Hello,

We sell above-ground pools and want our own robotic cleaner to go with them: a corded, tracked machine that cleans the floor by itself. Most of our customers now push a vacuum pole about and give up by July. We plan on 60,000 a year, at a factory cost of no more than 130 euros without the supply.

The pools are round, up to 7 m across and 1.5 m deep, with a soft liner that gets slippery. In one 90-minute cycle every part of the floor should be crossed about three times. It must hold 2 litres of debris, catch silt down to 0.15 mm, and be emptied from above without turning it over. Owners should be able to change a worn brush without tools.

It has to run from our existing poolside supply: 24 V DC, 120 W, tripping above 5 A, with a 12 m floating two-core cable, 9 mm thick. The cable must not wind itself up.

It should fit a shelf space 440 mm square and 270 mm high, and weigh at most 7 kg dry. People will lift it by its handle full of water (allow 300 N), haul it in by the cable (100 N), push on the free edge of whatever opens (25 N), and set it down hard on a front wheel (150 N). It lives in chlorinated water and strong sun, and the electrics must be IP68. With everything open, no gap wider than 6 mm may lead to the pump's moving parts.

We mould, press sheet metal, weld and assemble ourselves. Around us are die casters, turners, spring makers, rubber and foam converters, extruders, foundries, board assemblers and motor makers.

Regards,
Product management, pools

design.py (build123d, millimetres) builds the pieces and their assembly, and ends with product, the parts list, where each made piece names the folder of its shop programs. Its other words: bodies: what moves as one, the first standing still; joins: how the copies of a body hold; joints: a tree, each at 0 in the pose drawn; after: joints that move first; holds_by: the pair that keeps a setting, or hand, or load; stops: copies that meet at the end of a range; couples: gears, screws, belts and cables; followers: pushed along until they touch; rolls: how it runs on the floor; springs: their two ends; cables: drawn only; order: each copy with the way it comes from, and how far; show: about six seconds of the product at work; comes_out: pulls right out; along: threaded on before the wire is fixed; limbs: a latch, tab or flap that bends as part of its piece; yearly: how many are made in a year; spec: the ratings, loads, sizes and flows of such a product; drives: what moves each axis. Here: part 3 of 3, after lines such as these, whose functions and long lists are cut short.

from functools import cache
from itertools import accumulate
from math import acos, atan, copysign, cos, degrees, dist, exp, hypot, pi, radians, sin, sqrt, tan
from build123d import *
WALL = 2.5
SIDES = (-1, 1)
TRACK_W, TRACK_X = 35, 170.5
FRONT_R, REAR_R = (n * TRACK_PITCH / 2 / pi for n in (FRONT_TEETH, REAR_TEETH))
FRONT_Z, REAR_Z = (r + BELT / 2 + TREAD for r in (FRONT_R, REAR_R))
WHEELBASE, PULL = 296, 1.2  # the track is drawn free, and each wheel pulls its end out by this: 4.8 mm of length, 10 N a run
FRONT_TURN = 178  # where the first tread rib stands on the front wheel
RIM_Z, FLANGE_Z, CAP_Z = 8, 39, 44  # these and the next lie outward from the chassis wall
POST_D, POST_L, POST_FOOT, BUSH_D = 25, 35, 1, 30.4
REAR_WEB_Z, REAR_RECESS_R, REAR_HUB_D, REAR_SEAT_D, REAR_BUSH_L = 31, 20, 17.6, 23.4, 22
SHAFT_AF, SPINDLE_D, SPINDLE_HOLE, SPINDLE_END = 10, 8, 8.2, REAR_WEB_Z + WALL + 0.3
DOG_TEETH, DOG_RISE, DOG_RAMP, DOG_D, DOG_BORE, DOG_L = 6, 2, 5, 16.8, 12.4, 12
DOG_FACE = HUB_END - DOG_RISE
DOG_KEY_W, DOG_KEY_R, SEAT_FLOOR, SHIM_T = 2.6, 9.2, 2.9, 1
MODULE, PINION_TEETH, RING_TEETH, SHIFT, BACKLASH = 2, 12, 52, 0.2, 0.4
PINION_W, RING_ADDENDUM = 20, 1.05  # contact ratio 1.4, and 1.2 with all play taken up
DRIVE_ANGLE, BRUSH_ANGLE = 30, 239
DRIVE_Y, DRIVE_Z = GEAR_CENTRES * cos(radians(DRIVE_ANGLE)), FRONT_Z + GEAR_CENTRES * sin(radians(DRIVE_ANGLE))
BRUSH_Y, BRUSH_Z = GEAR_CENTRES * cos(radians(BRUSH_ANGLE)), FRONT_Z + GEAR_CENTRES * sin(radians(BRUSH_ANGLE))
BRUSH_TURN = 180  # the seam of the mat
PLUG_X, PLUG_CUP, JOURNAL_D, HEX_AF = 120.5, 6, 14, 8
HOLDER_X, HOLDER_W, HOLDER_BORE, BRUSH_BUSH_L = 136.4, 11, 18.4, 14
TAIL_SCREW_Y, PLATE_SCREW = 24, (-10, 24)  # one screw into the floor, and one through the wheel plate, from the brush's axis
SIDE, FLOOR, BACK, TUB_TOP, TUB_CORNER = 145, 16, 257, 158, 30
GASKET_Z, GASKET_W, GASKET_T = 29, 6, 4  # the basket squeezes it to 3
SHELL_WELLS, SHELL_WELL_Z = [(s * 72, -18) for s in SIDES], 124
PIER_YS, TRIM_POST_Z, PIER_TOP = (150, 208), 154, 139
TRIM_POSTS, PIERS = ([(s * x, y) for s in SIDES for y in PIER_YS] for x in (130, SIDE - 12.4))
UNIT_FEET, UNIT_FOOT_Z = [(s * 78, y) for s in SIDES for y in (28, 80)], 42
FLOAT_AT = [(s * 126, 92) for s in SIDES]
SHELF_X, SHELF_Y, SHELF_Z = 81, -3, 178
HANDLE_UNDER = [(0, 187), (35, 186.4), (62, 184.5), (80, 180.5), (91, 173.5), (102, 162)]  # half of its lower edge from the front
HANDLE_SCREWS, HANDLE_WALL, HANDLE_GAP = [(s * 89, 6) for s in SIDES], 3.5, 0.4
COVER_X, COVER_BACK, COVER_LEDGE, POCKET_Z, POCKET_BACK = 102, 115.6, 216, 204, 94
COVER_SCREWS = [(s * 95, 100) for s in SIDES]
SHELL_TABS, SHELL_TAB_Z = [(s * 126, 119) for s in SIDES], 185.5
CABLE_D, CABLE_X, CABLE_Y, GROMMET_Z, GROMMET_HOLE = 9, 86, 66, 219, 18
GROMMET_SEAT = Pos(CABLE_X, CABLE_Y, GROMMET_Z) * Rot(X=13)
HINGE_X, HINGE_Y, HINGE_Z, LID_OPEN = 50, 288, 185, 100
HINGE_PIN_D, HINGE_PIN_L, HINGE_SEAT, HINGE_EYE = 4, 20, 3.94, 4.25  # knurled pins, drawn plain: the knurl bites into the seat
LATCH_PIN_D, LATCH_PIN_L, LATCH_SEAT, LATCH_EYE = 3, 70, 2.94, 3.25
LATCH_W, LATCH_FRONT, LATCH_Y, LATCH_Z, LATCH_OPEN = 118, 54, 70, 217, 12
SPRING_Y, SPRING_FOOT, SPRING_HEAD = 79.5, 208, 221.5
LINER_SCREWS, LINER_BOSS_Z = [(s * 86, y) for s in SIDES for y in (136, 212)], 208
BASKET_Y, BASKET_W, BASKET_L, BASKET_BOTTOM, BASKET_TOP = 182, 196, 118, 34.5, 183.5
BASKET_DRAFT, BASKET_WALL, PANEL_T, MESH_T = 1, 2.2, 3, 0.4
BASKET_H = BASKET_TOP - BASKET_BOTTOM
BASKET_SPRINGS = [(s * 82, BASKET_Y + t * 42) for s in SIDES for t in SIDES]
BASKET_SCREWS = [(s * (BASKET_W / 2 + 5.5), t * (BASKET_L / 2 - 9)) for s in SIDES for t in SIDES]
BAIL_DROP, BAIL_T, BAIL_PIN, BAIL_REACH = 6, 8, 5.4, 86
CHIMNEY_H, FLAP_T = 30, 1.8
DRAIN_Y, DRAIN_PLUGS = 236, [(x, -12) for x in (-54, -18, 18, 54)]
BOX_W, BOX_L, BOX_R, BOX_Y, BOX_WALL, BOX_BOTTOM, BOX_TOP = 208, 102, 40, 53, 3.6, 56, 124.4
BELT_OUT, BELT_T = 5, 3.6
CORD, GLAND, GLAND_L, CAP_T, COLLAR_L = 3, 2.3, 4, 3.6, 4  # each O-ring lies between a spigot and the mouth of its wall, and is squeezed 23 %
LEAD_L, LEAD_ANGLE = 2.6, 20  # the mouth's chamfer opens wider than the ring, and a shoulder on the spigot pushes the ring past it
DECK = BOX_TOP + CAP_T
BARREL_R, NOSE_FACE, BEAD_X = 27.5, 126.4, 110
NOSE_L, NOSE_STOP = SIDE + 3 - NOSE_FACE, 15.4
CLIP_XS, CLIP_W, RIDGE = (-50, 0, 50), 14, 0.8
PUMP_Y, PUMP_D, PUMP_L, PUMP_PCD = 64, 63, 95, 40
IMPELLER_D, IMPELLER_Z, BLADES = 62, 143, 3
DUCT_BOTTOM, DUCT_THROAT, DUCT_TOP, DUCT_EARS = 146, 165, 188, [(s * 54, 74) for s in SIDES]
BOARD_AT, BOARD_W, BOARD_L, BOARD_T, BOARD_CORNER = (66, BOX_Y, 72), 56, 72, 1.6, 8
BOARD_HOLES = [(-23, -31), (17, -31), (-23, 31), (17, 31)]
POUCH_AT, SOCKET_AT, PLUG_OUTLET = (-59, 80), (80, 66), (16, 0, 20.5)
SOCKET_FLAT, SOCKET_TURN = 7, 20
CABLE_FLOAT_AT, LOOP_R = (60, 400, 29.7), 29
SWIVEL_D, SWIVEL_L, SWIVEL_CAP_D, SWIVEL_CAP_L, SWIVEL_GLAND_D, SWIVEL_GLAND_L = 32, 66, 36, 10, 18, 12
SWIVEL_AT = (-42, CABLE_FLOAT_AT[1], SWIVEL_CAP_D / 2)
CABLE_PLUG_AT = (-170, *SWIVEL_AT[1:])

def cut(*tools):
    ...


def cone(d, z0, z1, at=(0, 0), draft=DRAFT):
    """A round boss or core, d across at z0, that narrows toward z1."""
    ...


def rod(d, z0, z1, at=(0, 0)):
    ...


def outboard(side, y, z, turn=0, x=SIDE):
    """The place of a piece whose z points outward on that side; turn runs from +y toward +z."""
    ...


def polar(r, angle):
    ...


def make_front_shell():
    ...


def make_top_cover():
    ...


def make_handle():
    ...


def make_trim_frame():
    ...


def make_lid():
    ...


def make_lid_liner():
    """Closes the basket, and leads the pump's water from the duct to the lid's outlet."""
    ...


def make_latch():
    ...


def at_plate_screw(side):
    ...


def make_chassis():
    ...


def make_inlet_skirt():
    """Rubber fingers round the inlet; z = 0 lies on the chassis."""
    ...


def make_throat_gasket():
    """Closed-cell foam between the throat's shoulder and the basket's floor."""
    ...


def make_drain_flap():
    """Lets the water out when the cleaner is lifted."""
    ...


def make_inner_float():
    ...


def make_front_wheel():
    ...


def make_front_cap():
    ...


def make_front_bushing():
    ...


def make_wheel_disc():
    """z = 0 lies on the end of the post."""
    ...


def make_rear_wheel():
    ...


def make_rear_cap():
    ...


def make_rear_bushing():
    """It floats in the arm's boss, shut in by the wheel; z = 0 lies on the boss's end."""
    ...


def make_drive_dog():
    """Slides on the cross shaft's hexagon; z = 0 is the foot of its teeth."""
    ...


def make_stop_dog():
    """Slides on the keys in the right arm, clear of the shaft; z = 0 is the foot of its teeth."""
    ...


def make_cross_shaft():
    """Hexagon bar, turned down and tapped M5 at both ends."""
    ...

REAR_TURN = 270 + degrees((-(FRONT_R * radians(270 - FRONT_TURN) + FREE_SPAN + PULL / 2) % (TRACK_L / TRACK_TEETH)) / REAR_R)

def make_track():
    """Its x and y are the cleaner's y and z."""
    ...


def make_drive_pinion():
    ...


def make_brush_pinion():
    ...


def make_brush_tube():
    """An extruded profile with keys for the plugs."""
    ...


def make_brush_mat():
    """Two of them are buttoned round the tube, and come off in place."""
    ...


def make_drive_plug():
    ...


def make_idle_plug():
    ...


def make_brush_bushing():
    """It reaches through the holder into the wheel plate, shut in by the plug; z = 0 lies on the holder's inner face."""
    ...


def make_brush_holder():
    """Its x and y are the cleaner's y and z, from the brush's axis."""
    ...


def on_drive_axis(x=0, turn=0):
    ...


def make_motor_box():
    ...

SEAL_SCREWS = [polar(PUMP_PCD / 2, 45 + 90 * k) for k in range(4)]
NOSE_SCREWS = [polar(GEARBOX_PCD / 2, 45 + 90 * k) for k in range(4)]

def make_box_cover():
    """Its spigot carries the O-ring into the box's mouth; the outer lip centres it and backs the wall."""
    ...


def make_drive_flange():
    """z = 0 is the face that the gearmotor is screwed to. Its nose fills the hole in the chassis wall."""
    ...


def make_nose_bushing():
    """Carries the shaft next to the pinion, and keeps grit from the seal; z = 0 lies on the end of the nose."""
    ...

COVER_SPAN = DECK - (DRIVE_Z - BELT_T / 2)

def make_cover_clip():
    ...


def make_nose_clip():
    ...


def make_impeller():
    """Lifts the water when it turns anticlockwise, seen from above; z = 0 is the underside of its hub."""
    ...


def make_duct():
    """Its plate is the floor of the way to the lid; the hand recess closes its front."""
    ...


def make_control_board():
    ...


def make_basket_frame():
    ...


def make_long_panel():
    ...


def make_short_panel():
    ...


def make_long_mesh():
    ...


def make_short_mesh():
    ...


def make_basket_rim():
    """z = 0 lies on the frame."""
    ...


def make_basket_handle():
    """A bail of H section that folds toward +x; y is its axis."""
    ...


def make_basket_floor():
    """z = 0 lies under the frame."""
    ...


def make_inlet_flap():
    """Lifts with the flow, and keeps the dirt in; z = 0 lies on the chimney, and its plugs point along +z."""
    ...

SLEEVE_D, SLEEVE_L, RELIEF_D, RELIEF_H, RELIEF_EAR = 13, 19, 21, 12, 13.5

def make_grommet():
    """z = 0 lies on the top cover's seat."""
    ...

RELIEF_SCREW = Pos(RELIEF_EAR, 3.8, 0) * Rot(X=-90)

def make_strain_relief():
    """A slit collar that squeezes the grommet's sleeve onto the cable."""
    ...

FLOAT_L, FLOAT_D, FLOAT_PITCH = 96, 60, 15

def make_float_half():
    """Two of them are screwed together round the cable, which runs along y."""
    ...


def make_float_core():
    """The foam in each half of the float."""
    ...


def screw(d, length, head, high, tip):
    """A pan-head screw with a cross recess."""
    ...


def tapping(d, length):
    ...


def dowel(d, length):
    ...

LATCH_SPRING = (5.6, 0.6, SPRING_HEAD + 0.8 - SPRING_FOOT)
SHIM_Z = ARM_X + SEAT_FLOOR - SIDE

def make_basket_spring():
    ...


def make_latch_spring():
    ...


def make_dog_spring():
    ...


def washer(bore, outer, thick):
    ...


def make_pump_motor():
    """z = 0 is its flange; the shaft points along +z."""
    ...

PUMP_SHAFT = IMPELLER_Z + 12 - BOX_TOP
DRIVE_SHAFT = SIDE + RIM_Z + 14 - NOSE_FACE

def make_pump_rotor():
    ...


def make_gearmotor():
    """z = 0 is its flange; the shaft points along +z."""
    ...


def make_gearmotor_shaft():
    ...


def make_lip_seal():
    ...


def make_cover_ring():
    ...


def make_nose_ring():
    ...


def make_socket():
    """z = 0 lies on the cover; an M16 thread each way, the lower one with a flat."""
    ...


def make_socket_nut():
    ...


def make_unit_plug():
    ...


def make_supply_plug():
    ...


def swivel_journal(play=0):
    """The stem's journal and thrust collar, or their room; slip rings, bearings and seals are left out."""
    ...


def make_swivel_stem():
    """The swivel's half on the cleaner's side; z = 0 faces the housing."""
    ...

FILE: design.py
def make_swivel_housing():
    """The swivel's half on the supply's side."""
    with BuildPart() as p:
        add([rod(SWIVEL_D, 0.5, SWIVEL_L), cone(SWIVEL_GLAND_D, SWIVEL_L, SWIVEL_L + SWIVEL_GLAND_L, draft=5)])
        cut(swivel_journal(0.1))
    return p.part


def make_desiccant():
    with BuildPart() as p:
        Box(30, 18, 26, align=(Align.CENTER, Align.CENTER, Align.MIN))
        fillet(edges().filter_by(Axis.X), 5)
    return p.part


# Places


def from_above(at, z):
    return Pos(*at, z)


def from_below(at, z):
    return Pos(*at, z) * Rot(X=180)


def meshed(angle):
    """How far a pinion at that angle round the front axle is turned, so that its teeth stand in the ring's gaps."""
    return angle + (FRONT_TURN - angle) * RING_TEETH / PINION_TEETH


def on_brush_axis(side, x, turn=meshed(BRUSH_ANGLE)):
    return outboard(side, BRUSH_Y, BRUSH_Z, turn, x)


def front_axle(side, z=0, turn=FRONT_TURN):
    return outboard(side, 0, FRONT_Z, turn, SIDE + z)


def rear_axle(side, z=0, turn=REAR_TURN):
    return outboard(side, WHEELBASE, REAR_Z, turn, SIDE + z)


def panel_place(turn, size):
    return BASKET * Rot(Z=turn) * Pos(0, BASKET_WALL + PANEL_T + 0.1 - size / 2, BASKET_WALL + 0.18) * Rot(X=90 + BASKET_DRAFT)


BASKET = Pos(0, BASKET_Y, BASKET_BOTTOM)
PUMP = Pos(0, PUMP_Y, BOX_TOP)
NOSE = on_drive_axis(NOSE_FACE)
PINION = on_drive_axis(SIDE + RIM_Z, meshed(DRIVE_ANGLE))
RELIEF = GROMMET_SEAT * Pos(0, 0, -5.2 - RELIEF_H / 2) * Rot(Z=-90)
SLEEVE = GROMMET_SEAT.z_axis.direction
UNIT_PLUG = Pos(*SOCKET_AT, DECK + 5) * Rot(Z=SOCKET_TURN)
CABLE_FLOAT = [Pos(*CABLE_FLOAT_AT) * Rot(Z=90) * Rot(Y=turn) for turn in (0, 180)]
SWIVEL = Pos(*SWIVEL_AT) * Rot(Y=-90)
MATS = [on_brush_axis(1, 0, BRUSH_TURN + turn) for turn in (0, 180)]
LONG_PANELS, SHORT_PANELS = [panel_place(turn, BASKET_L) for turn in (0, 180)], [panel_place(turn, BASKET_W) for turn in (90, 270)]

# Pads of the board's three plugs, from its middle: plus, then minus
SUPPLY_PADS, PUMP_PADS, DRIVE_PADS = [(21, 10), (21, 6.04)], [(-21.5, 18), (-21.5, 13)], [(-21.5, -14), (-21.5, -16.5)]

if __name__ == "__main__":
    track, front_wheel, rear_wheel = make_track(), make_front_wheel(), make_rear_wheel()
    front_bushing, rear_bushing, brush_bushing = make_front_bushing(), make_rear_bushing(), make_brush_bushing()
    front_cap, rear_cap, disc, holder = make_front_cap(), make_rear_cap(), make_wheel_disc(), make_brush_holder()
    long_panel, short_panel, long_mesh, short_mesh = make_long_panel(), make_short_panel(), make_long_mesh(), make_short_mesh()
    cover_clip, nose_clip, lip_seal = make_cover_clip(), make_nose_clip(), make_lip_seal()
    inner_float, float_half, float_core, basket_spring = make_inner_float(), make_float_half(), make_float_core(), make_basket_spring()
    brush_mat, dog_spring, shim, axle_washer = make_brush_mat(), make_dog_spring(), washer(12, 18, SHIM_T), washer(5.3, 10, 1)
    body_screw, small_screw, board_screw, hinge_pin = tapping(4.2, 16), tapping(3.5, 13), tapping(2.9, 9.5), dowel(HINGE_PIN_D, HINGE_PIN_L)
    shaft_screw, pump_screw, gearmotor_screw, axle_screw = screw(4, 10, 8, 3.1, 3.1), screw(4, 10, 8, 3.1, 3.1), screw(3, 8, 5.6, 2.4, 2.3), screw(5, 12, 9.5, 3.7, 3.8)
    assembly = Compound(children=[
        Location() * make_chassis(),  # Chassis-1
        Location() * make_front_shell(),  # Front shell-1

        Location() * make_top_cover(),  # Top cover-1
        Location() * make_handle(),  # Handle-1
        Location() * make_trim_frame(),  # Trim frame-1
        Location() * make_lid(),  # Lid-1
        Location() * make_lid_liner(),  # Lid liner-1
        Location() * make_latch(),  # Latch-1
        Pos(0, SPRING_Y, SPRING_FOOT) * make_latch_spring(),  # Latch spring-1
        outboard(1, LATCH_Y, LATCH_Z, x=-LATCH_PIN_L / 2) * dowel(LATCH_PIN_D, LATCH_PIN_L),  # Latch pin-1
        *[outboard(s, HINGE_Y, HINGE_Z, x=HINGE_X - HINGE_PIN_L / 2) * hinge_pin for s in SIDES],  # Hinge pin
        *[Plane.YZ.offset(s * TRACK_X).location * track for s in SIDES],  # Track
        *[front_axle(s) * front_wheel for s in SIDES],  # Front wheel
        *[front_axle(s, turn=0) * front_bushing for s in SIDES],  # Front bushing
        *[front_axle(s, POST_L, 0) * disc for s in SIDES],  # Wheel disc
        *[front_axle(s, turn=FRONT_TURN + 45) * front_cap for s in SIDES],  # Front cap
        *[rear_axle(s) * rear_wheel for s in SIDES],  # Rear wheel
        *[rear_axle(s, REAR_WEB_Z - 2.4) * rear_bushing for s in SIDES],  # Rear bushing
        *[rear_axle(s, turn=REAR_TURN + 90) * rear_cap for s in SIDES],  # Rear cap
        rear_axle(1, -SIDE) * make_cross_shaft(),  # Cross shaft-1
        rear_axle(-1, DOG_FACE) * make_drive_dog(),  # Drive dog-1
        rear_axle(1, DOG_FACE) * make_stop_dog(),  # Stop dog-1
        *[rear_axle(s, SHIM_Z + SHIM_T) * dog_spring for s in SIDES],  # Dog spring
        *[rear_axle(s, SHIM_Z) * shim for s in SIDES],  # Spring shim
        *[rear_axle(s, SPINDLE_END) * axle_washer for s in SIDES],  # Axle washer
        *[rear_axle(s, SPINDLE_END + 1) * axle_screw for s in SIDES],  # Axle screw
        on_brush_axis(1, 0) * make_brush_tube(),  # Brush tube-1
        *[place * brush_mat for place in MATS],  # Brush mat
        on_brush_axis(-1, PLUG_X) * make_drive_plug(),  # Drive plug-1
        on_brush_axis(1, PLUG_X) * make_idle_plug(),  # Idle plug-1
        *[on_brush_axis(s, HOLDER_X - HOLDER_W / 2) * brush_bushing for s in SIDES],  # Brush bushing
        *[Pos(0, BRUSH_Y, BRUSH_Z) * Plane.YZ.offset(s * HOLDER_X).location * holder for s in SIDES],  # Brush holder
        on_brush_axis(-1, SIDE + RIM_Z) * make_brush_pinion(),  # Brush pinion-1
        PINION * make_drive_pinion(),  # Drive pinion-1
        Location() * make_motor_box(),  # Motor box-1
        Location() * make_box_cover(),  # Box cover-1
        Pos(0, BOX_Y, BOX_TOP - LEAD_L - GLAND_L / 2) * make_cover_ring(),  # Cover O-ring-1
        *[Plane((x, BOX_Y + t * (BOX_L / 2 + BELT_OUT), DECK - COVER_SPAN), x_dir=(0, 0, 1), z_dir=(t, 0, 0)).location * cover_clip for t in SIDES for x in CLIP_XS],  # Cover clip
        NOSE * make_drive_flange(),  # Drive flange-1
        NOSE * Pos(0, 0, -LEAD_L - GLAND_L / 2) * make_nose_ring(),  # Flange O-ring-1
        NOSE * Pos(0, 0, NOSE_L) * make_nose_bushing(),  # Nose bushing-1
        *[Plane((-BEAD_X, DRIVE_Y, DRIVE_Z + t * (BARREL_R + 4)), x_dir=(-1, 0, 0), z_dir=(0, -t, 0)).location * nose_clip for t in SIDES],  # Nose clip
        NOSE * make_gearmotor(),  # Gearmotor-1
        on_drive_axis(NOSE_FACE, meshed(DRIVE_ANGLE)) * make_gearmotor_shaft(),  # Gearmotor shaft-1
        *[NOSE * Pos(*at, CAP_T) * gearmotor_screw for at in NOSE_SCREWS],  # Gearmotor screw
        *[place * Pos(0, 0, CAP_T) * lip_seal for place in (NOSE, PUMP)],  # Lip seal
        PUMP * make_pump_motor(),  # Pump motor-1
        PUMP * make_pump_rotor(),  # Pump rotor-1
        *[PUMP * Pos(*at, CAP_T) * pump_screw for at in SEAL_SCREWS],  # Pump screw
        Pos(0, PUMP_Y, IMPELLER_Z) * make_impeller(),  # Impeller-1
        *[place * shaft_screw for place in (PINION * Pos(0, 0, PINION_W - 3.4), Pos(0, PUMP_Y, IMPELLER_Z + 14.5))],  # Shaft screw
        Location() * make_duct(),  # Duct-1
        Pos(*BOARD_AT) * make_control_board(),  # Control board-1
        *[Pos(*BOARD_AT) * Pos(*at, BOARD_T) * board_screw for at in BOARD_HOLES],  # Board screw
        Pos(*POUCH_AT, BOX_BOTTOM + BOX_WALL) * make_desiccant(),  # Desiccant-1
        Pos(*SOCKET_AT, DECK) * Rot(Z=SOCKET_TURN) * make_socket(),  # Socket-1
        Pos(*SOCKET_AT, BOX_TOP) * make_socket_nut(),  # Socket nut-1
        UNIT_PLUG * make_unit_plug(),  # Unit plug-1
        Pos(*CABLE_PLUG_AT) * Rot(Y=90) * make_supply_plug(),  # Supply plug-1
        SWIVEL * make_swivel_stem(),  # Swivel stem-1
        SWIVEL * make_swivel_housing(),  # Swivel housing-1
        GROMMET_SEAT * make_grommet(),  # Grommet-1
        RELIEF * make_strain_relief(),  # Strain relief-1
        RELIEF * RELIEF_SCREW * tapping(2.9, 13),  # Relief screw-1
        *[place * float_half for place in CABLE_FLOAT],  # Cable float half
        *[place * float_core for place in CABLE_FLOAT],  # Float core
        *[place * from_above((-FLOAT_PITCH, 0), WALL) * small_screw for place in CABLE_FLOAT],  # Float screw
        *[Pos(*at, FLOOR + WALL) * inner_float for at in FLOAT_AT],  # Inner float
        Pos(0, BASKET_Y, FLOOR) * make_inlet_skirt(),  # Inlet skirt-1
        Pos(0, DRAIN_Y, FLOOR) * make_drain_flap(),  # Drain flap-1
        Pos(0, BASKET_Y, GASKET_Z) * make_throat_gasket(),  # Throat gasket-1
        *[Pos(*at, FLOOR + WALL) * basket_spring for at in BASKET_SPRINGS],  # Basket spring
        BASKET * make_basket_frame(),  # Basket frame-1
        *[place * long_panel for place in LONG_PANELS],  # Long panel
        *[place * long_mesh for place in LONG_PANELS],  # Long mesh
        *[place * short_panel for place in SHORT_PANELS],  # Short panel
        *[place * short_mesh for place in SHORT_PANELS],  # Short mesh
        Pos(0, BASKET_Y, BASKET_TOP) * make_basket_rim(),  # Basket rim-1
        Pos(0, BASKET_Y, BASKET_TOP - BAIL_DROP) * make_basket_handle(),  # Basket handle-1
        BASKET * make_basket_floor(),  # Basket floor-1
        BASKET * Pos(0, 0, CHIMNEY_H) * Rot(Y=180) * make_inlet_flap(),  # Inlet flap-1
        *[BASKET * from_above(at, BASKET_H + WALL) * small_screw for at in BASKET_SCREWS],  # Basket screw
        *[from_below(at, UNIT_FOOT_Z - WALL) * body_screw for at in UNIT_FEET],  # Unit screw
        *[from_above(at, TRIM_POST_Z + WALL) * body_screw for at in TRIM_POSTS],  # Trim screw
        *[from_below(at, SHELL_WELL_Z - WALL) * body_screw for at in SHELL_WELLS],  # Shell screw
        *[from_above(at, SHELL_TAB_Z + WALL) * body_screw for at in SHELL_TABS],  # Shell screw
        *[from_above(at, COVER_LEDGE) * body_screw for at in COVER_SCREWS],  # Cover screw
        *[front_axle(s, POST_L + WALL) * body_screw for s in SIDES],  # Wheel screw
        *[from_below(at, SHELF_Z - WALL) * body_screw for at in HANDLE_SCREWS],  # Handle screw
        *[from_below(at, LINER_BOSS_Z - 2.2) * small_screw for at in LINER_SCREWS],  # Liner screw
        *[from_above(at, DUCT_TOP) * small_screw for at in DUCT_EARS],  # Duct screw
        *[from_below((s * HOLDER_X, TAIL_SCREW_Y), FLOOR - WALL) * small_screw for s in SIDES],  # Holder screw
        *[at_plate_screw(s) * small_screw for s in SIDES],  # Holder screw
        on_brush_axis(-1, SIDE + RIM_Z + PINION_W - 3.4) * small_screw,  # Pinion screw-1
    ])


def made(name, material, finish, **more):
    return {name: {"folder": name.lower().replace(" ", "_"), "material": material, "finish": finish, **more}}


def thread(male, d, pitch, z0, z1, at=(0, 0)):
    return {"male": male, "d": d, "pitch": pitch, "from": [*at, z0], "to": [*at, z1]}


def copies(name, count, first=1):
    return [f"{name}-{k}" for k in range(first, first + count)]


def put(names, way=None, travel=60, **more):
    return {"put": [names] if isinstance(names, str) else names, **({"from": way, "travel": travel} if way else {}), **more}


def hinge(name, on, moves, at, axis=(1, 0, 0), **more):
    return {"name": name, "type": "hinge", "on": on, "moves": moves, "at": list(at), "axis": list(axis), **more}


def in_loop(turn, rise, climb):
    """A point and its heading in the slack loop behind the unit's plug, which lets the top cover be lifted off."""
    place = UNIT_PLUG * Pos(*PLUG_OUTLET) * Pos(0, -LOOP_R, rise) * Rot(Z=-turn) * Pos(0, LOOP_R)
    return place.position, place.x_axis.direction + Vector(0, 0, climb)


def lead(colour, pad_at, *way, d=2):
    """A wire from a pad of the board: 2 mm across for 0.75 mm2, 1.5 mm for 0.33 mm2."""
    start = [BOARD_AT[0] + pad_at[0], BOARD_AT[1] + pad_at[1], BOARD_AT[2] + BOARD_T]
    return {"d": d, "finish": colour + " plastic", "through": [["frame", start, UP], *(["frame", list(at), list(to)] for at, to in way)]}


def coiled(x, r, heights, angles):
    """Points and headings of a lead's slack, which climbs clockwise over the board."""
    low, high = heights
    return [(Vector(x, BOX_Y, low + (high - low) * k / (len(angles) - 1)) + Vector(polar(r, angle)), (*polar(1, angle - 90), 0.08)) for k, angle in enumerate(angles)]


UP, DOWN, LEFT, RIGHT, FRONT, REAR = [0, 0, 1], [0, 0, -1], [-1, 0, 0], [1, 0, 0], [0, -1, 0], [0, 1, 0]
BLACK, BLUE, DARK, GREY, WHITE = "#0c0c0d glossy plastic", "#0a78f0 glossy plastic", "#2c2c2e plastic", "#6e6e70 plastic", "white plastic"
ACETAL, STAINLESS = "acetal (POM)", {"finish": "stainless steel", "material": "stainless steel 316"}
# Both motors are ordered with a long stainless shaft that has a flat and a tapped end.
PUMP_NAME = "brushed DC pump motor 63 x 95, 24 V 2.8 A, 2800 rpm, 0.15 N m, ball bearings 608, with 110 C thermal cut-out"
GEARMOTOR_NAME = "brushed DC gear motor 42 x 91, 24 V 0.7 A, 27:1, 120 rpm"
SOCKET_NAME = "two-pole panel socket M16 with flat, keyed, IP68, 10 A, with gasket and nut"
SWIVEL_NAME = "in-line cable swivel with two-pole slip ring, IP68, 10 A, 300 N of pull, turns at 0.01 N m, with two cable glands"

product = {
    "name": "Robotic pool cleaner",
    "yearly": 60000,
    "pieces": {
        **made("Chassis", "ASA", DARK), **made("Front shell", "ASA", BLACK), **made("Top cover", "ASA", BLACK), **made("Lid", "ASA", BLACK),
        **made("Handle", "ASA", BLUE), **made("Trim frame", "ASA", BLUE), **made("Latch", "ASA", BLUE), **made("Lid liner", "ASA", DARK),
        **made("Track", "TPU", "#7c7c7e rubber"), **made("Front wheel", ACETAL, DARK), **made("Rear wheel", ACETAL, GREY),
        **made("Front cap", "PP", GREY), **made("Rear cap", "PP", GREY), **made("Wheel disc", "PP-GF30", DARK),
        **made("Front bushing", "HDPE", WHITE), **made("Rear bushing", "HDPE", WHITE), **made("Brush bushing", "HDPE", WHITE),
        **made("Cross shaft", "stainless steel 316", "stainless steel"), **made("Drive pinion", ACETAL, WHITE), **made("Brush pinion", ACETAL, WHITE),
        **made("Drive dog", "PP-GF30", DARK), **made("Stop dog", "PP-GF30", DARK), **made("Nose bushing", ACETAL, WHITE),
        **made("Brush tube", "PVC", DARK), **made("Brush mat", "TPE", "#666668 rubber"), **made("Drive plug", ACETAL, GREY), **made("Idle plug", ACETAL, GREY),
        **made("Brush holder", "ASA", "#3c3c3e plastic"),
        **made("Motor box", "PP-GF30", "black plastic"), **made("Box cover", "PP-GF30", "black plastic"), **made("Drive flange", "PP-GF30", "black plastic"),
        **made("Cover clip", ACETAL, WHITE), **made("Nose clip", ACETAL, WHITE), **made("Impeller", "PP-GF30", "black plastic"), **made("Duct", "PP", "black plastic"),
        **made("Control board", "FR4", "green plastic"),
        **made("Basket frame", "PP", DARK), **made("Basket rim", "PP", WHITE), **made("Basket handle", "PP", WHITE), **made("Basket floor", "PP", WHITE),
        **made("Long panel", "PP", "black plastic"), **made("Short panel", "PP", "black plastic"),
        **made("Long mesh", "fabric", "white fabric"), **made("Short mesh", "fabric", "white fabric"),  # woven polyester with 100 micron openings, drawn as a closed sheet
        **made("Inlet flap", "rubber EPDM", "black rubber"), **made("Drain flap", "rubber EPDM", "black rubber"), **made("Inlet skirt", "rubber EPDM", "black rubber"),
        **made("Grommet", "rubber EPDM", "black rubber"), **made("Inner float", "foam", "white foam"), **made("Throat gasket", "foam", "black foam"),
        **made("Strain relief", "PP", "black plastic"), **made("Cable float half", "PP", BLUE), **made("Float core", "foam", "white foam"),
        **{name: piece for kind in ("Basket", "Latch", "Dog") for name, piece in made(f"{kind} spring", "stainless steel 304", "stainless steel").items()},
        "Pump motor": {"bought": PUMP_NAME, "finish": "zinc steel", "material": "steel", "grams": 820, "threads": [thread(False, 4, 0.7, 0, -8, at) for at in SEAL_SCREWS]},
        "Pump rotor": {"bought": PUMP_NAME, **STAINLESS, "grams": 390, "threads": [thread(False, 4, 0.7, PUMP_SHAFT, PUMP_SHAFT - 10)]},
        "Gearmotor": {"bought": GEARMOTOR_NAME, "finish": "zinc steel", "material": "steel", "grams": 490, "threads": [thread(False, 3, 0.5, 0, -7, at) for at in NOSE_SCREWS]},
        "Gearmotor shaft": {"bought": GEARMOTOR_NAME, **STAINLESS, "grams": 26, "threads": [thread(False, 4, 0.7, DRIVE_SHAFT, DRIVE_SHAFT - 10)]},
        "Lip seal": {"bought": "twin-lip shaft seal 8 x 19 x 7, NBR, stainless spring", "finish": "black rubber", "material": "rubber NBR", "grams": 3},
        "Cover O-ring": {"bought": "O-ring 165 x 3 EPDM", "finish": "black rubber", "material": "rubber EPDM", "grams": 4},
        "Flange O-ring": {"bought": "ORING 46x3", "finish": "black rubber", "material": "rubber EPDM"},
        **{name: {"bought": f"{kind} screw M{d} x {length}, A4, with locking patch", **STAINLESS, "grams": grams, "threads": [thread(True, d, pitch, 0, -length)]} for name, kind, d, pitch, length, grams in (
            ("Pump screw", "O-ring sealing", 4, 0.7, 10, 2), ("Gearmotor screw", "O-ring sealing", 3, 0.5, 8, 1), ("Shaft screw", "pan-head", 4, 0.7, 10, 2), ("Axle screw", "pan-head", 5, 0.8, 12, 3))},
        "Axle washer": {"bought": "ISO7089 M5", **STAINLESS},
        "Spring shim": {"bought": "shim washer 12 x 18 x 1, DIN 988, A4", **STAINLESS, "grams": 1},
        "Hinge pin": {"bought": f"knurled pin {HINGE_PIN_D} x {HINGE_PIN_L}, A4", **STAINLESS, "grams": 2},
        "Latch pin": {"bought": f"knurled pin {LATCH_PIN_D} x {LATCH_PIN_L}, A4", **STAINLESS, "grams": 4},
        "Socket": {"bought": SOCKET_NAME, "finish": "black plastic", "material": "PA6-GF30", "grams": 10, "threads": [thread(True, 16, 1.5, 0, -12), thread(True, 16, 1.5, 5, 14)]},
        "Socket nut": {"bought": "lock nut M16 x 1.5, nylon", "finish": "black plastic", "material": "PA6-GF30", "grams": 1, "threads": [thread(False, 16, 1.5, 0, -5)]},
        **{name: {"bought": kind, "finish": "black plastic", "material": "PA6-GF30", "grams": 16, "threads": [thread(False, 16, 1.5, 0, 9)]} for name, kind in (
            ("Unit plug", "two-pole angled plug with M16 coupling nut, keyed, IP68, 10 A, field-wired, with cable gland"),  # wired once the cable is through the grommet
            ("Supply plug", "two-pole plug with M16 coupling nut, keyed, IP68, 10 A, moulded onto the 12 m floating cable"))},
        **{name: {"bought": SWIVEL_NAME, "finish": WHITE, "material": ACETAL, "grams": grams} for name, grams in (("Swivel stem", 25), ("Swivel housing", 55))},
        "Desiccant": {"bought": "silica gel pouch 10 g", "finish": "tan fabric", "material": "fabric", "grams": 10},
        **{name: {"bought": size, **STAINLESS} for size, names in {
            "TAPPING 2.9x9.5": ["Board screw"], "TAPPING 2.9x13": ["Relief screw"],
            "TAPPING 3.5x13": ["Float screw", "Basket screw", "Liner screw", "Duct screw", "Holder screw", "Pinion screw"],
            "TAPPING 4.2x16": ["Unit screw", "Trim screw", "Shell screw", "Cover screw", "Handle screw", "Wheel screw"]}.items() for name in names},
    },
    "bodies": {
        "frame": ["Chassis-1"],
        "drive pinion": ["Gearmotor shaft-1", "Drive pinion-1", "Shaft screw-1"],
        "left wheel": ["Front wheel-1", "Front cap-1"],
        "right wheel": ["Front wheel-2", "Front cap-2"],
        # As it runs forward; in reverse Rear wheel-1 slips over the drive dog, and the rest stands
        "rear axle": ["Cross shaft-1", *copies("Rear wheel", 2), *copies("Rear cap", 2), *copies("Axle screw", 2), *copies("Axle washer", 2), "Drive dog-1", "Dog spring-1"],
        "stop dog": ["Stop dog-1"],
        "brush": ["Brush tube-1", *copies("Brush mat", 2), "Drive plug-1", "Idle plug-1", "Brush pinion-1", "Pinion screw-1"],
        "impeller": ["Pump rotor-1", "Impeller-1", "Shaft screw-2"],
        "lid": ["Lid-1", "Lid liner-1", "Latch pin-1", "Latch spring-1", *copies("Liner screw", 4)],
        "latch": ["Latch-1"],
        "basket": ["Basket frame-1", "Basket rim-1", "Basket floor-1", "Inlet flap-1", *copies("Basket screw", 4),
                   *copies("Long panel", 2), *copies("Short panel", 2), *copies("Long mesh", 2), *copies("Short mesh", 2)],
        "bail": ["Basket handle-1"],
        "supply end": ["Swivel housing-1", "Supply plug-1"],
    },
    "joins": [
        *[[f"{a}-{k}", f"{b}-{k}", how] for k in (1, 2) for a, b, how in (
            ("Front cap", "Front wheel", "snap"), ("Rear cap", "Rear wheel", "snap"),
            ("Long panel", "Long mesh", "overmould"), ("Short panel", "Short mesh", "overmould"))],
        *[[name, "Chassis-1", "press"] for name in copies("Inner float", 2) + copies("Basket spring", 4)],
        *[[name, "Trim frame-1", "press"] for name in copies("Hinge pin", 2)],
        *[[name, other, "snap"] for name in copies("Cover clip", 6) for other in ("Box cover-1", "Motor box-1")],
        *[[name, "Drive flange-1", "snap"] for name in copies("Nose clip", 2)],
        *[[name, "Brush tube-1", "clamp"] for name in copies("Brush mat", 2)], ["Brush mat-2", "Brush mat-1", "snap"],
        ["Nose bushing-1", "Drive flange-1", "press"], ["Throat gasket-1", "Chassis-1", "press"], ["Cover O-ring-1", "Box cover-1", "press"], ["Flange O-ring-1", "Drive flange-1", "press"],
        ["Lip seal-1", "Drive flange-1", "press"], ["Lip seal-2", "Box cover-1", "press"], ["Latch pin-1", "Lid-1", "press"], ["Desiccant-1", "Motor box-1", "press"],
        ["Inlet skirt-1", "Chassis-1", "snap"], ["Drain flap-1", "Chassis-1", "snap"], ["Grommet-1", "Top cover-1", "snap"], ["Strain relief-1", "Grommet-1", "clamp"],
        ["Basket floor-1", "Basket frame-1", "snap"], ["Inlet flap-1", "Basket floor-1", "snap"],
    ],
    "joints": [
        hinge("drive", "frame", "drive pinion", (-SIDE, DRIVE_Y, DRIVE_Z)),
        hinge("left wheel", "frame", "left wheel", (-TRACK_X, 0, FRONT_Z)),
        hinge("rear axle", "frame", "rear axle", (0, WHEELBASE, REAR_Z)),
        hinge("right wheel", "frame", "right wheel", (TRACK_X, 0, FRONT_Z)),
        {"name": "stop dog", "type": "slide", "on": "frame", "moves": "stop dog", "at": [SIDE + DOG_FACE, WHEELBASE, REAR_Z], "axis": LEFT, "range": [0, DOG_RISE]},
        hinge("brush", "frame", "brush", (0, BRUSH_Y, BRUSH_Z)),
        hinge("impeller", "frame", "impeller", (0, PUMP_Y, IMPELLER_Z), UP),
        hinge("lid", "frame", "lid", (0, HINGE_Y, HINGE_Z), LEFT, range=[0, LID_OPEN], after={"latch": LATCH_OPEN}, holds_by="hand"),
        hinge("latch", "lid", "latch", (0, LATCH_Y, LATCH_Z), LEFT, range=[0, LATCH_OPEN]),
        {"name": "basket", "type": "slide", "on": "frame", "moves": "basket", "at": [0, BASKET_Y, BASKET_BOTTOM], "axis": UP, "range": [0, 200],
         "comes_out": True, "holds_by": "hand", "after": {"latch": LATCH_OPEN, "lid": LID_OPEN}},
        hinge("bail", "basket", "bail", (0, BASKET_Y, BASKET_TOP - BAIL_DROP), FRONT, range=[0, 90], after={"latch": LATCH_OPEN, "lid": LID_OPEN}, holds_by="hand"),
        hinge("swivel", "frame", "supply end", SWIVEL_AT),
    ],
    "stops": [
        {"joint": "lid", "at": LID_OPEN, "between": ["Lid-1", "Trim frame-1"]},
        *[{"joint": "latch", "at": at, "between": ["Latch-1", "Lid-1"]} for at in (0, LATCH_OPEN)],
        *[{"joint": "bail", "at": at, "between": ["Basket handle-1", "Basket rim-1"]} for at in (0, 90)],
    ],
    "limbs": [{"name": "inlet flap", "of": "Inlet flap-1", "box": [[-70, -16, -FLAP_T - 1], [70, 13, 1]], "at": [0, BASKET_Y + 13, BASKET_BOTTOM + CHIMNEY_H + FLAP_T], "axis": LEFT, "range": [0, 60]}],
    "couples": [
        {"follows": "left wheel", "drive": "drive", "ratio": PINION_TEETH / RING_TEETH, "between": ["Front wheel-1", "Drive pinion-1"]},
        {"follows": "brush", "drive": "left wheel", "ratio": RING_TEETH / PINION_TEETH, "between": ["Brush pinion-1", "Front wheel-1"]},
        {"follows": "rear axle", "drive": "left wheel", "between": ["Rear wheel-1", "Front wheel-1"], "belt": "Track-1"},
        {"follows": "right wheel", "drive": "rear axle", "between": ["Front wheel-2", "Rear wheel-2"], "belt": "Track-2"},
    ],
    "followers": [{"joint": "stop dog", "between": ["Stop dog-1", "Rear wheel-2"], "toward": -1}],
    "drives": [  # forward, both tracks run; in reverse only the left one, and the cleaner turns
        {"joint": "drive", "by": ["Gearmotor-1", "Gearmotor shaft-1"], "rated": 0.8, "peak": 1.6, "speed": 720},
        {"joint": "impeller", "by": ["Pump motor-1", "Pump rotor-1"], "rated": 0.15, "peak": 0.19, "speed": 16800},
    ],
    "rolls": {"along": FRONT, "wheels": [["left wheel", "Front wheel-1"], ["right wheel", "Front wheel-2"]], "driven_by": "left wheel"},
    "springs": [{"copy": "Latch spring-1", "from": ["lid", [0, SPRING_Y, SPRING_FOOT]], "to": ["latch", [0, SPRING_Y, SPRING_FOOT + LATCH_SPRING[2]]]},
                {"copy": "Dog spring-2", "from": ["frame", [SIDE + SHIM_Z + SHIM_T, WHEELBASE, REAR_Z]], "to": ["stop dog", [SIDE + DOG_FACE - DOG_L, WHEELBASE, REAR_Z]]}],
    # Rails: 24 V, 5 A from the poolside supply, whose button, timer and overload trip cut it, by the floating cable, its swivel (10 A) and the socket to J1 (JST VH, 10 A) and a 5 A fuse (3.5 A running);
    #        5 V, 20 mA from U1 for the gate driver U6; 3.3 V, 12 mA from U4 for the controller U2, the gyro and tilt sensor U5 and the current amplifier U7, all on the board.
    # Pump motor, 2.8 A, held to 3.5 A by the controller and guarded by its own thermal cut-out: transistor Q1 with freewheel diode, shunt and U7, from J2 (JST NV, 10 A) by a red and a black wire.
    # Gearmotor, 0.7 A and held to 1.4 A by its shunt: bridge U3, from J3 (JST XH, 3 A) by a red and a black wire. There is no brake and no encoder.
    "cables": [  # of the 12 m floating cable, only the two ends, the float and the swivel are drawn
        {"d": CABLE_D, "finish": "#0a78f0 rubber", "through": [["frame", list(at), list(way)] for at, way in (
            *[in_loop(turn, rise, climb) for turn, rise, climb in ((0, 0, 0), (50, 0, 0), (100, 0, 0), (150, 0, 0), (200, 1, 0.08), (250, 4.5, 0.2), (290, 10.5, 0.42))], ((83, 67, 179.5), (0.22, 0.53, 0.82)),
            (GROMMET_SEAT.position - SLEEVE * SLEEVE_L, SLEEVE), (GROMMET_SEAT.position, (0.25, -0.1, 0.96)), ((115, 92, 236), (0.72, 0.69, -0.05)),
            ((143, 140, 212), (0.27, 0.78, -0.56)), ((156, 215, 178), (0.14, 0.93, -0.34)), ((164, 305, 130), (0, 0.8, -0.6)), ((152, 382, 58), (-0.33, 0.5, -0.8)),
            ((CABLE_FLOAT_AT[0] + FLOAT_L / 2, *CABLE_FLOAT_AT[1:]), LEFT),
            ((CABLE_FLOAT_AT[0] - FLOAT_L / 2, *CABLE_FLOAT_AT[1:]), LEFT), ((SWIVEL_AT[0] + SWIVEL_CAP_L + SWIVEL_GLAND_L, *SWIVEL_AT[1:]), LEFT))]},
        {"d": CABLE_D, "finish": "#0a78f0 rubber", "through": [["supply end", [x, *SWIVEL_AT[1:]], LEFT] for x in (SWIVEL_AT[0] - SWIVEL_L - SWIVEL_GLAND_L, CABLE_PLUG_AT[0] + 34)]},
        # The leads to the socket and the pump are some 200 mm long and lie in coils: they are plugged in with the cover 140 up, and the motor clear of the box
        *[lead(colour, SUPPLY_PADS[k], *coiled(66, 16 - 2.5 * k, (96, 107), range(-30, -620, -65)), ((SOCKET_AT[0], SOCKET_AT[1] + 2.5 - 5 * k, DECK - 12), UP)) for k, colour in enumerate(("red", "black"))],
        *[lead(colour, PUMP_PADS[k], *coiled(68, 30 - 2.5 * k, (92, 108), range(100, -170, -52)), ((PUMP_D / 2 - 0.5, PUMP_Y + 6 * k, 110), (-0.7, 0.7, 0))) for k, colour in enumerate(("red", "black"))],
        *[lead(colour, DRIVE_PADS[k], ((30, 27 - 4 * k, 94), (-0.9, -0.43, 0)), ((0, 24 - 4 * k, 94), LEFT), ((88 - NOSE_FACE, 26 - 4 * k, 94), LEFT), d=1.5) for k, colour in enumerate(("red", "black"))],
    ],
    "order": [
        {"group": "drive", "steps": [put("Drive flange-1"), put("Lip seal-1", LEFT, 30), put("Nose bushing-1", LEFT, 30), put(["Gearmotor-1", "Gearmotor shaft-1"], RIGHT), put(copies("Gearmotor screw", 4), LEFT, 40), put("Flange O-ring-1", RIGHT, 110)]},
        {"group": "pump", "steps": [put("Box cover-1"), put("Lip seal-2", UP), put("Socket-1", UP), put("Socket nut-1", DOWN), put(["Pump motor-1", "Pump rotor-1"], DOWN), put(copies("Pump screw", 4), UP, 70), put("Cover O-ring-1", DOWN, 110)]},
        {"group": "motor unit", "steps": [
            put("Motor box-1"), put("Control board-1", UP), put(copies("Board screw", 4), UP), put("Desiccant-1", UP, 70), put("@drive", LEFT, 100), put("Nose clip-1", DOWN, 30), put("Nose clip-2", UP, 30),
            put("@pump", UP, 110), *[put(name, FRONT if k < 3 else REAR, 20) for k, name in enumerate(copies("Cover clip", 6))],
            put("Impeller-1", UP), put("Shaft screw-2", UP), put("Duct-1", UP), put(copies("Duct screw", 2), UP, 30)]},
        {"group": "brush", "steps": [put("Brush tube-1"), *[put(f"Brush mat-{k}", list(place.y_axis.direction), 40) for k, place in enumerate(MATS, 1)], put("Drive plug-1", LEFT, 30), put("Idle plug-1", RIGHT, 30),
                                     *[put(f"Brush {name}-{k}", way, 50) for k, way in ((1, LEFT), (2, RIGHT)) for name in ("bushing", "holder")]]},
        *[{"group": f"track {k}", "steps": [put(f"Track-{k}"), put([f"Front wheel-{k}", f"Rear wheel-{k}"], outward, 50)]} for k, outward in ((1, LEFT), (2, RIGHT))],
        {"group": "shell", "steps": [put("Front shell-1"), put("Handle-1", UP, 70), put(copies("Handle screw", 2), DOWN, 100)]},
        {"group": "top", "steps": [put("Top cover-1"), put("Grommet-1", list(SLEEVE), 30), put("Strain relief-1", list(-SLEEVE), 25), put("Relief screw-1", RIGHT, 30)]},
        {"group": "cable float", "steps": [put("Cable float half-2"), put("Float core-2", UP, 35), put("Float core-1", UP, 20), put("Cable float half-1", UP, 35), put("Float screw-1", UP, 50), put("Float screw-2", DOWN, 50)]},
        # Each panel is moulded over its mesh, and comes from the mould as one
        *[{"group": f"{size} panel {k}", "steps": [put(f"{size} mesh-{k}"), put(f"{size} panel-{k}", list(place.z_axis.direction), 10)]}
          for size, places in (("Long", LONG_PANELS), ("Short", SHORT_PANELS)) for k, place in enumerate(places, 1)],
        {"group": "long panels", "steps": [put("Basket handle-1"), put("@Long panel 1", FRONT, 15), put("@Long panel 2", REAR, 15)]},
        {"group": "basket floor", "steps": [put("Basket floor-1"), put("Inlet flap-1", UP, 20)]},
        {"group": "basket", "steps": [
            put("Basket frame-1"), *[put(name, UP, 160) for name in ("@Short panel 1", "@Short panel 2", "@long panels")],
            put("Basket rim-1", UP, 30), put(copies("Basket screw", 4), UP, 30), put("@basket floor", DOWN, 50)]},
        {"group": "lid", "steps": [put("Lid-1"), put("Latch spring-1", UP, 30), put("Latch-1", UP, 40), put("Latch pin-1", RIGHT, 110), put("Lid liner-1", DOWN, 70), put(copies("Liner screw", 4), DOWN, 50)]},
        put("Chassis-1"), put(["Inlet skirt-1", "Drain flap-1"], DOWN, 20), put(copies("Basket spring", 4) + ["Throat gasket-1"], UP, 170),
        put("@motor unit", path=[[30, 0, 0], [0, 0, 170]]), put(copies("Unit screw", 4), DOWN, 50), put(copies("Inner float", 2), UP, 170),
        put("Drive pinion-1", LEFT, 40), put("Shaft screw-1", LEFT, 40), put("Unit plug-1", UP),
        put("Trim frame-1", UP, 100), put(copies("Trim screw", 4), UP), put("@shell", UP, 150), put(copies("Shell screw", 2), DOWN, 130), put(copies("Shell screw", 2, 3), UP),
        put("@top", path=[[0, 4.5, 7.8], [0, 0, 90]]), put(copies("Cover screw", 2), UP, 30),
        put("@brush", DOWN, 80), put(copies("Holder screw", 2), DOWN, 30), put("Holder screw-3", LEFT, 40), put("Holder screw-4", RIGHT, 40), put("Brush pinion-1", LEFT, 40), put("Pinion screw-1", LEFT, 40),
        put("Cross shaft-1", RIGHT, 380),
        *[step for k, way, dog in ((1, LEFT, "Drive dog-1"), (2, RIGHT, "Stop dog-1")) for step in (
            *[put(name, way, 70) for name in (f"Spring shim-{k}", f"Dog spring-{k}", dog)],
            put([f"Front bushing-{k}", f"Rear bushing-{k}"], way, 50), put(f"@track {k}", way), put([f"Wheel disc-{k}", f"Axle washer-{k}"], way, 20),
            put([f"Wheel screw-{k}", f"Axle screw-{k}"], way, 30), put([f"Front cap-{k}", f"Rear cap-{k}"], way, 25))],
        # The latch swings aside on its spring as the lid goes on
        put("@basket", UP, 220), put("@lid", UP, 90), put("Hinge pin-1", LEFT, 120), put("Hinge pin-2", RIGHT, 120), put("@cable float", UP, 70),
        put(["Swivel stem-1", "Swivel housing-1"], UP, 40), put("Supply plug-1", UP, 30),
    ],
    "show": [
        {"move": {"latch": LATCH_OPEN}, "seconds": 0.2}, {"move": {"lid": LID_OPEN}, "seconds": 0.6}, {"move": {"bail": 90}, "seconds": 0.3}, {"move": {"basket": 150}, "seconds": 0.6},
        {"move": {"basket": 0}, "seconds": 0.5}, {"move": {"bail": 0}, "seconds": 0.2}, {"move": {"lid": 0}, "seconds": 0.5}, {"move": {"latch": 0}, "seconds": 0.1},
        {"move": {"impeller": 1440, "inlet flap": 50}, "seconds": 0.6, "steady": True},
        {"move": {"drive": 1800, "impeller": 7200}, "seconds": 2.5, "steady": True},
    ],

    "spec": {
        "size": [382, None, 245], "grams": 6300, "volts": 24, "watts": 120, "ip": 68,
        # Lifted full of water by its handle, hauled in by its cable, pushed on its open lid, and set down hard
        "loads": [{"on": "Handle-1", "newtons": 300, "way": UP, "at": [0, 2, HANDLE_UNDER[0][1]]},
                  {"on": "Top cover-1", "newtons": 100, "way": list(SLEEVE), "at": [CABLE_X + 11, CABLE_Y, GROMMET_Z - WALL]},
                  {"joint": "lid", "newtons": 25},
                  {"on": "Front wheel-1", "newtons": 150, "way": UP, "at": [-TRACK_X, 0, FRONT_Z - FRONT_R + 2]}],
        # Floor to basket, then through the mesh; pump to the lid's slots
        "flows": [{"of": "water", "bar": 0.05, "in": [0, BASKET_Y, FLOOR + 2], "out": [0, BASKET_Y, BASKET_TOP - 60], "open": {"inlet flap": 60}, "bore": 12},
                  {"of": "water", "bar": 0.05, "in": [0, PUMP_Y + 20, DUCT_BOTTOM + 1], "out": [20, 232, 228], "bore": 8}],
    },
}
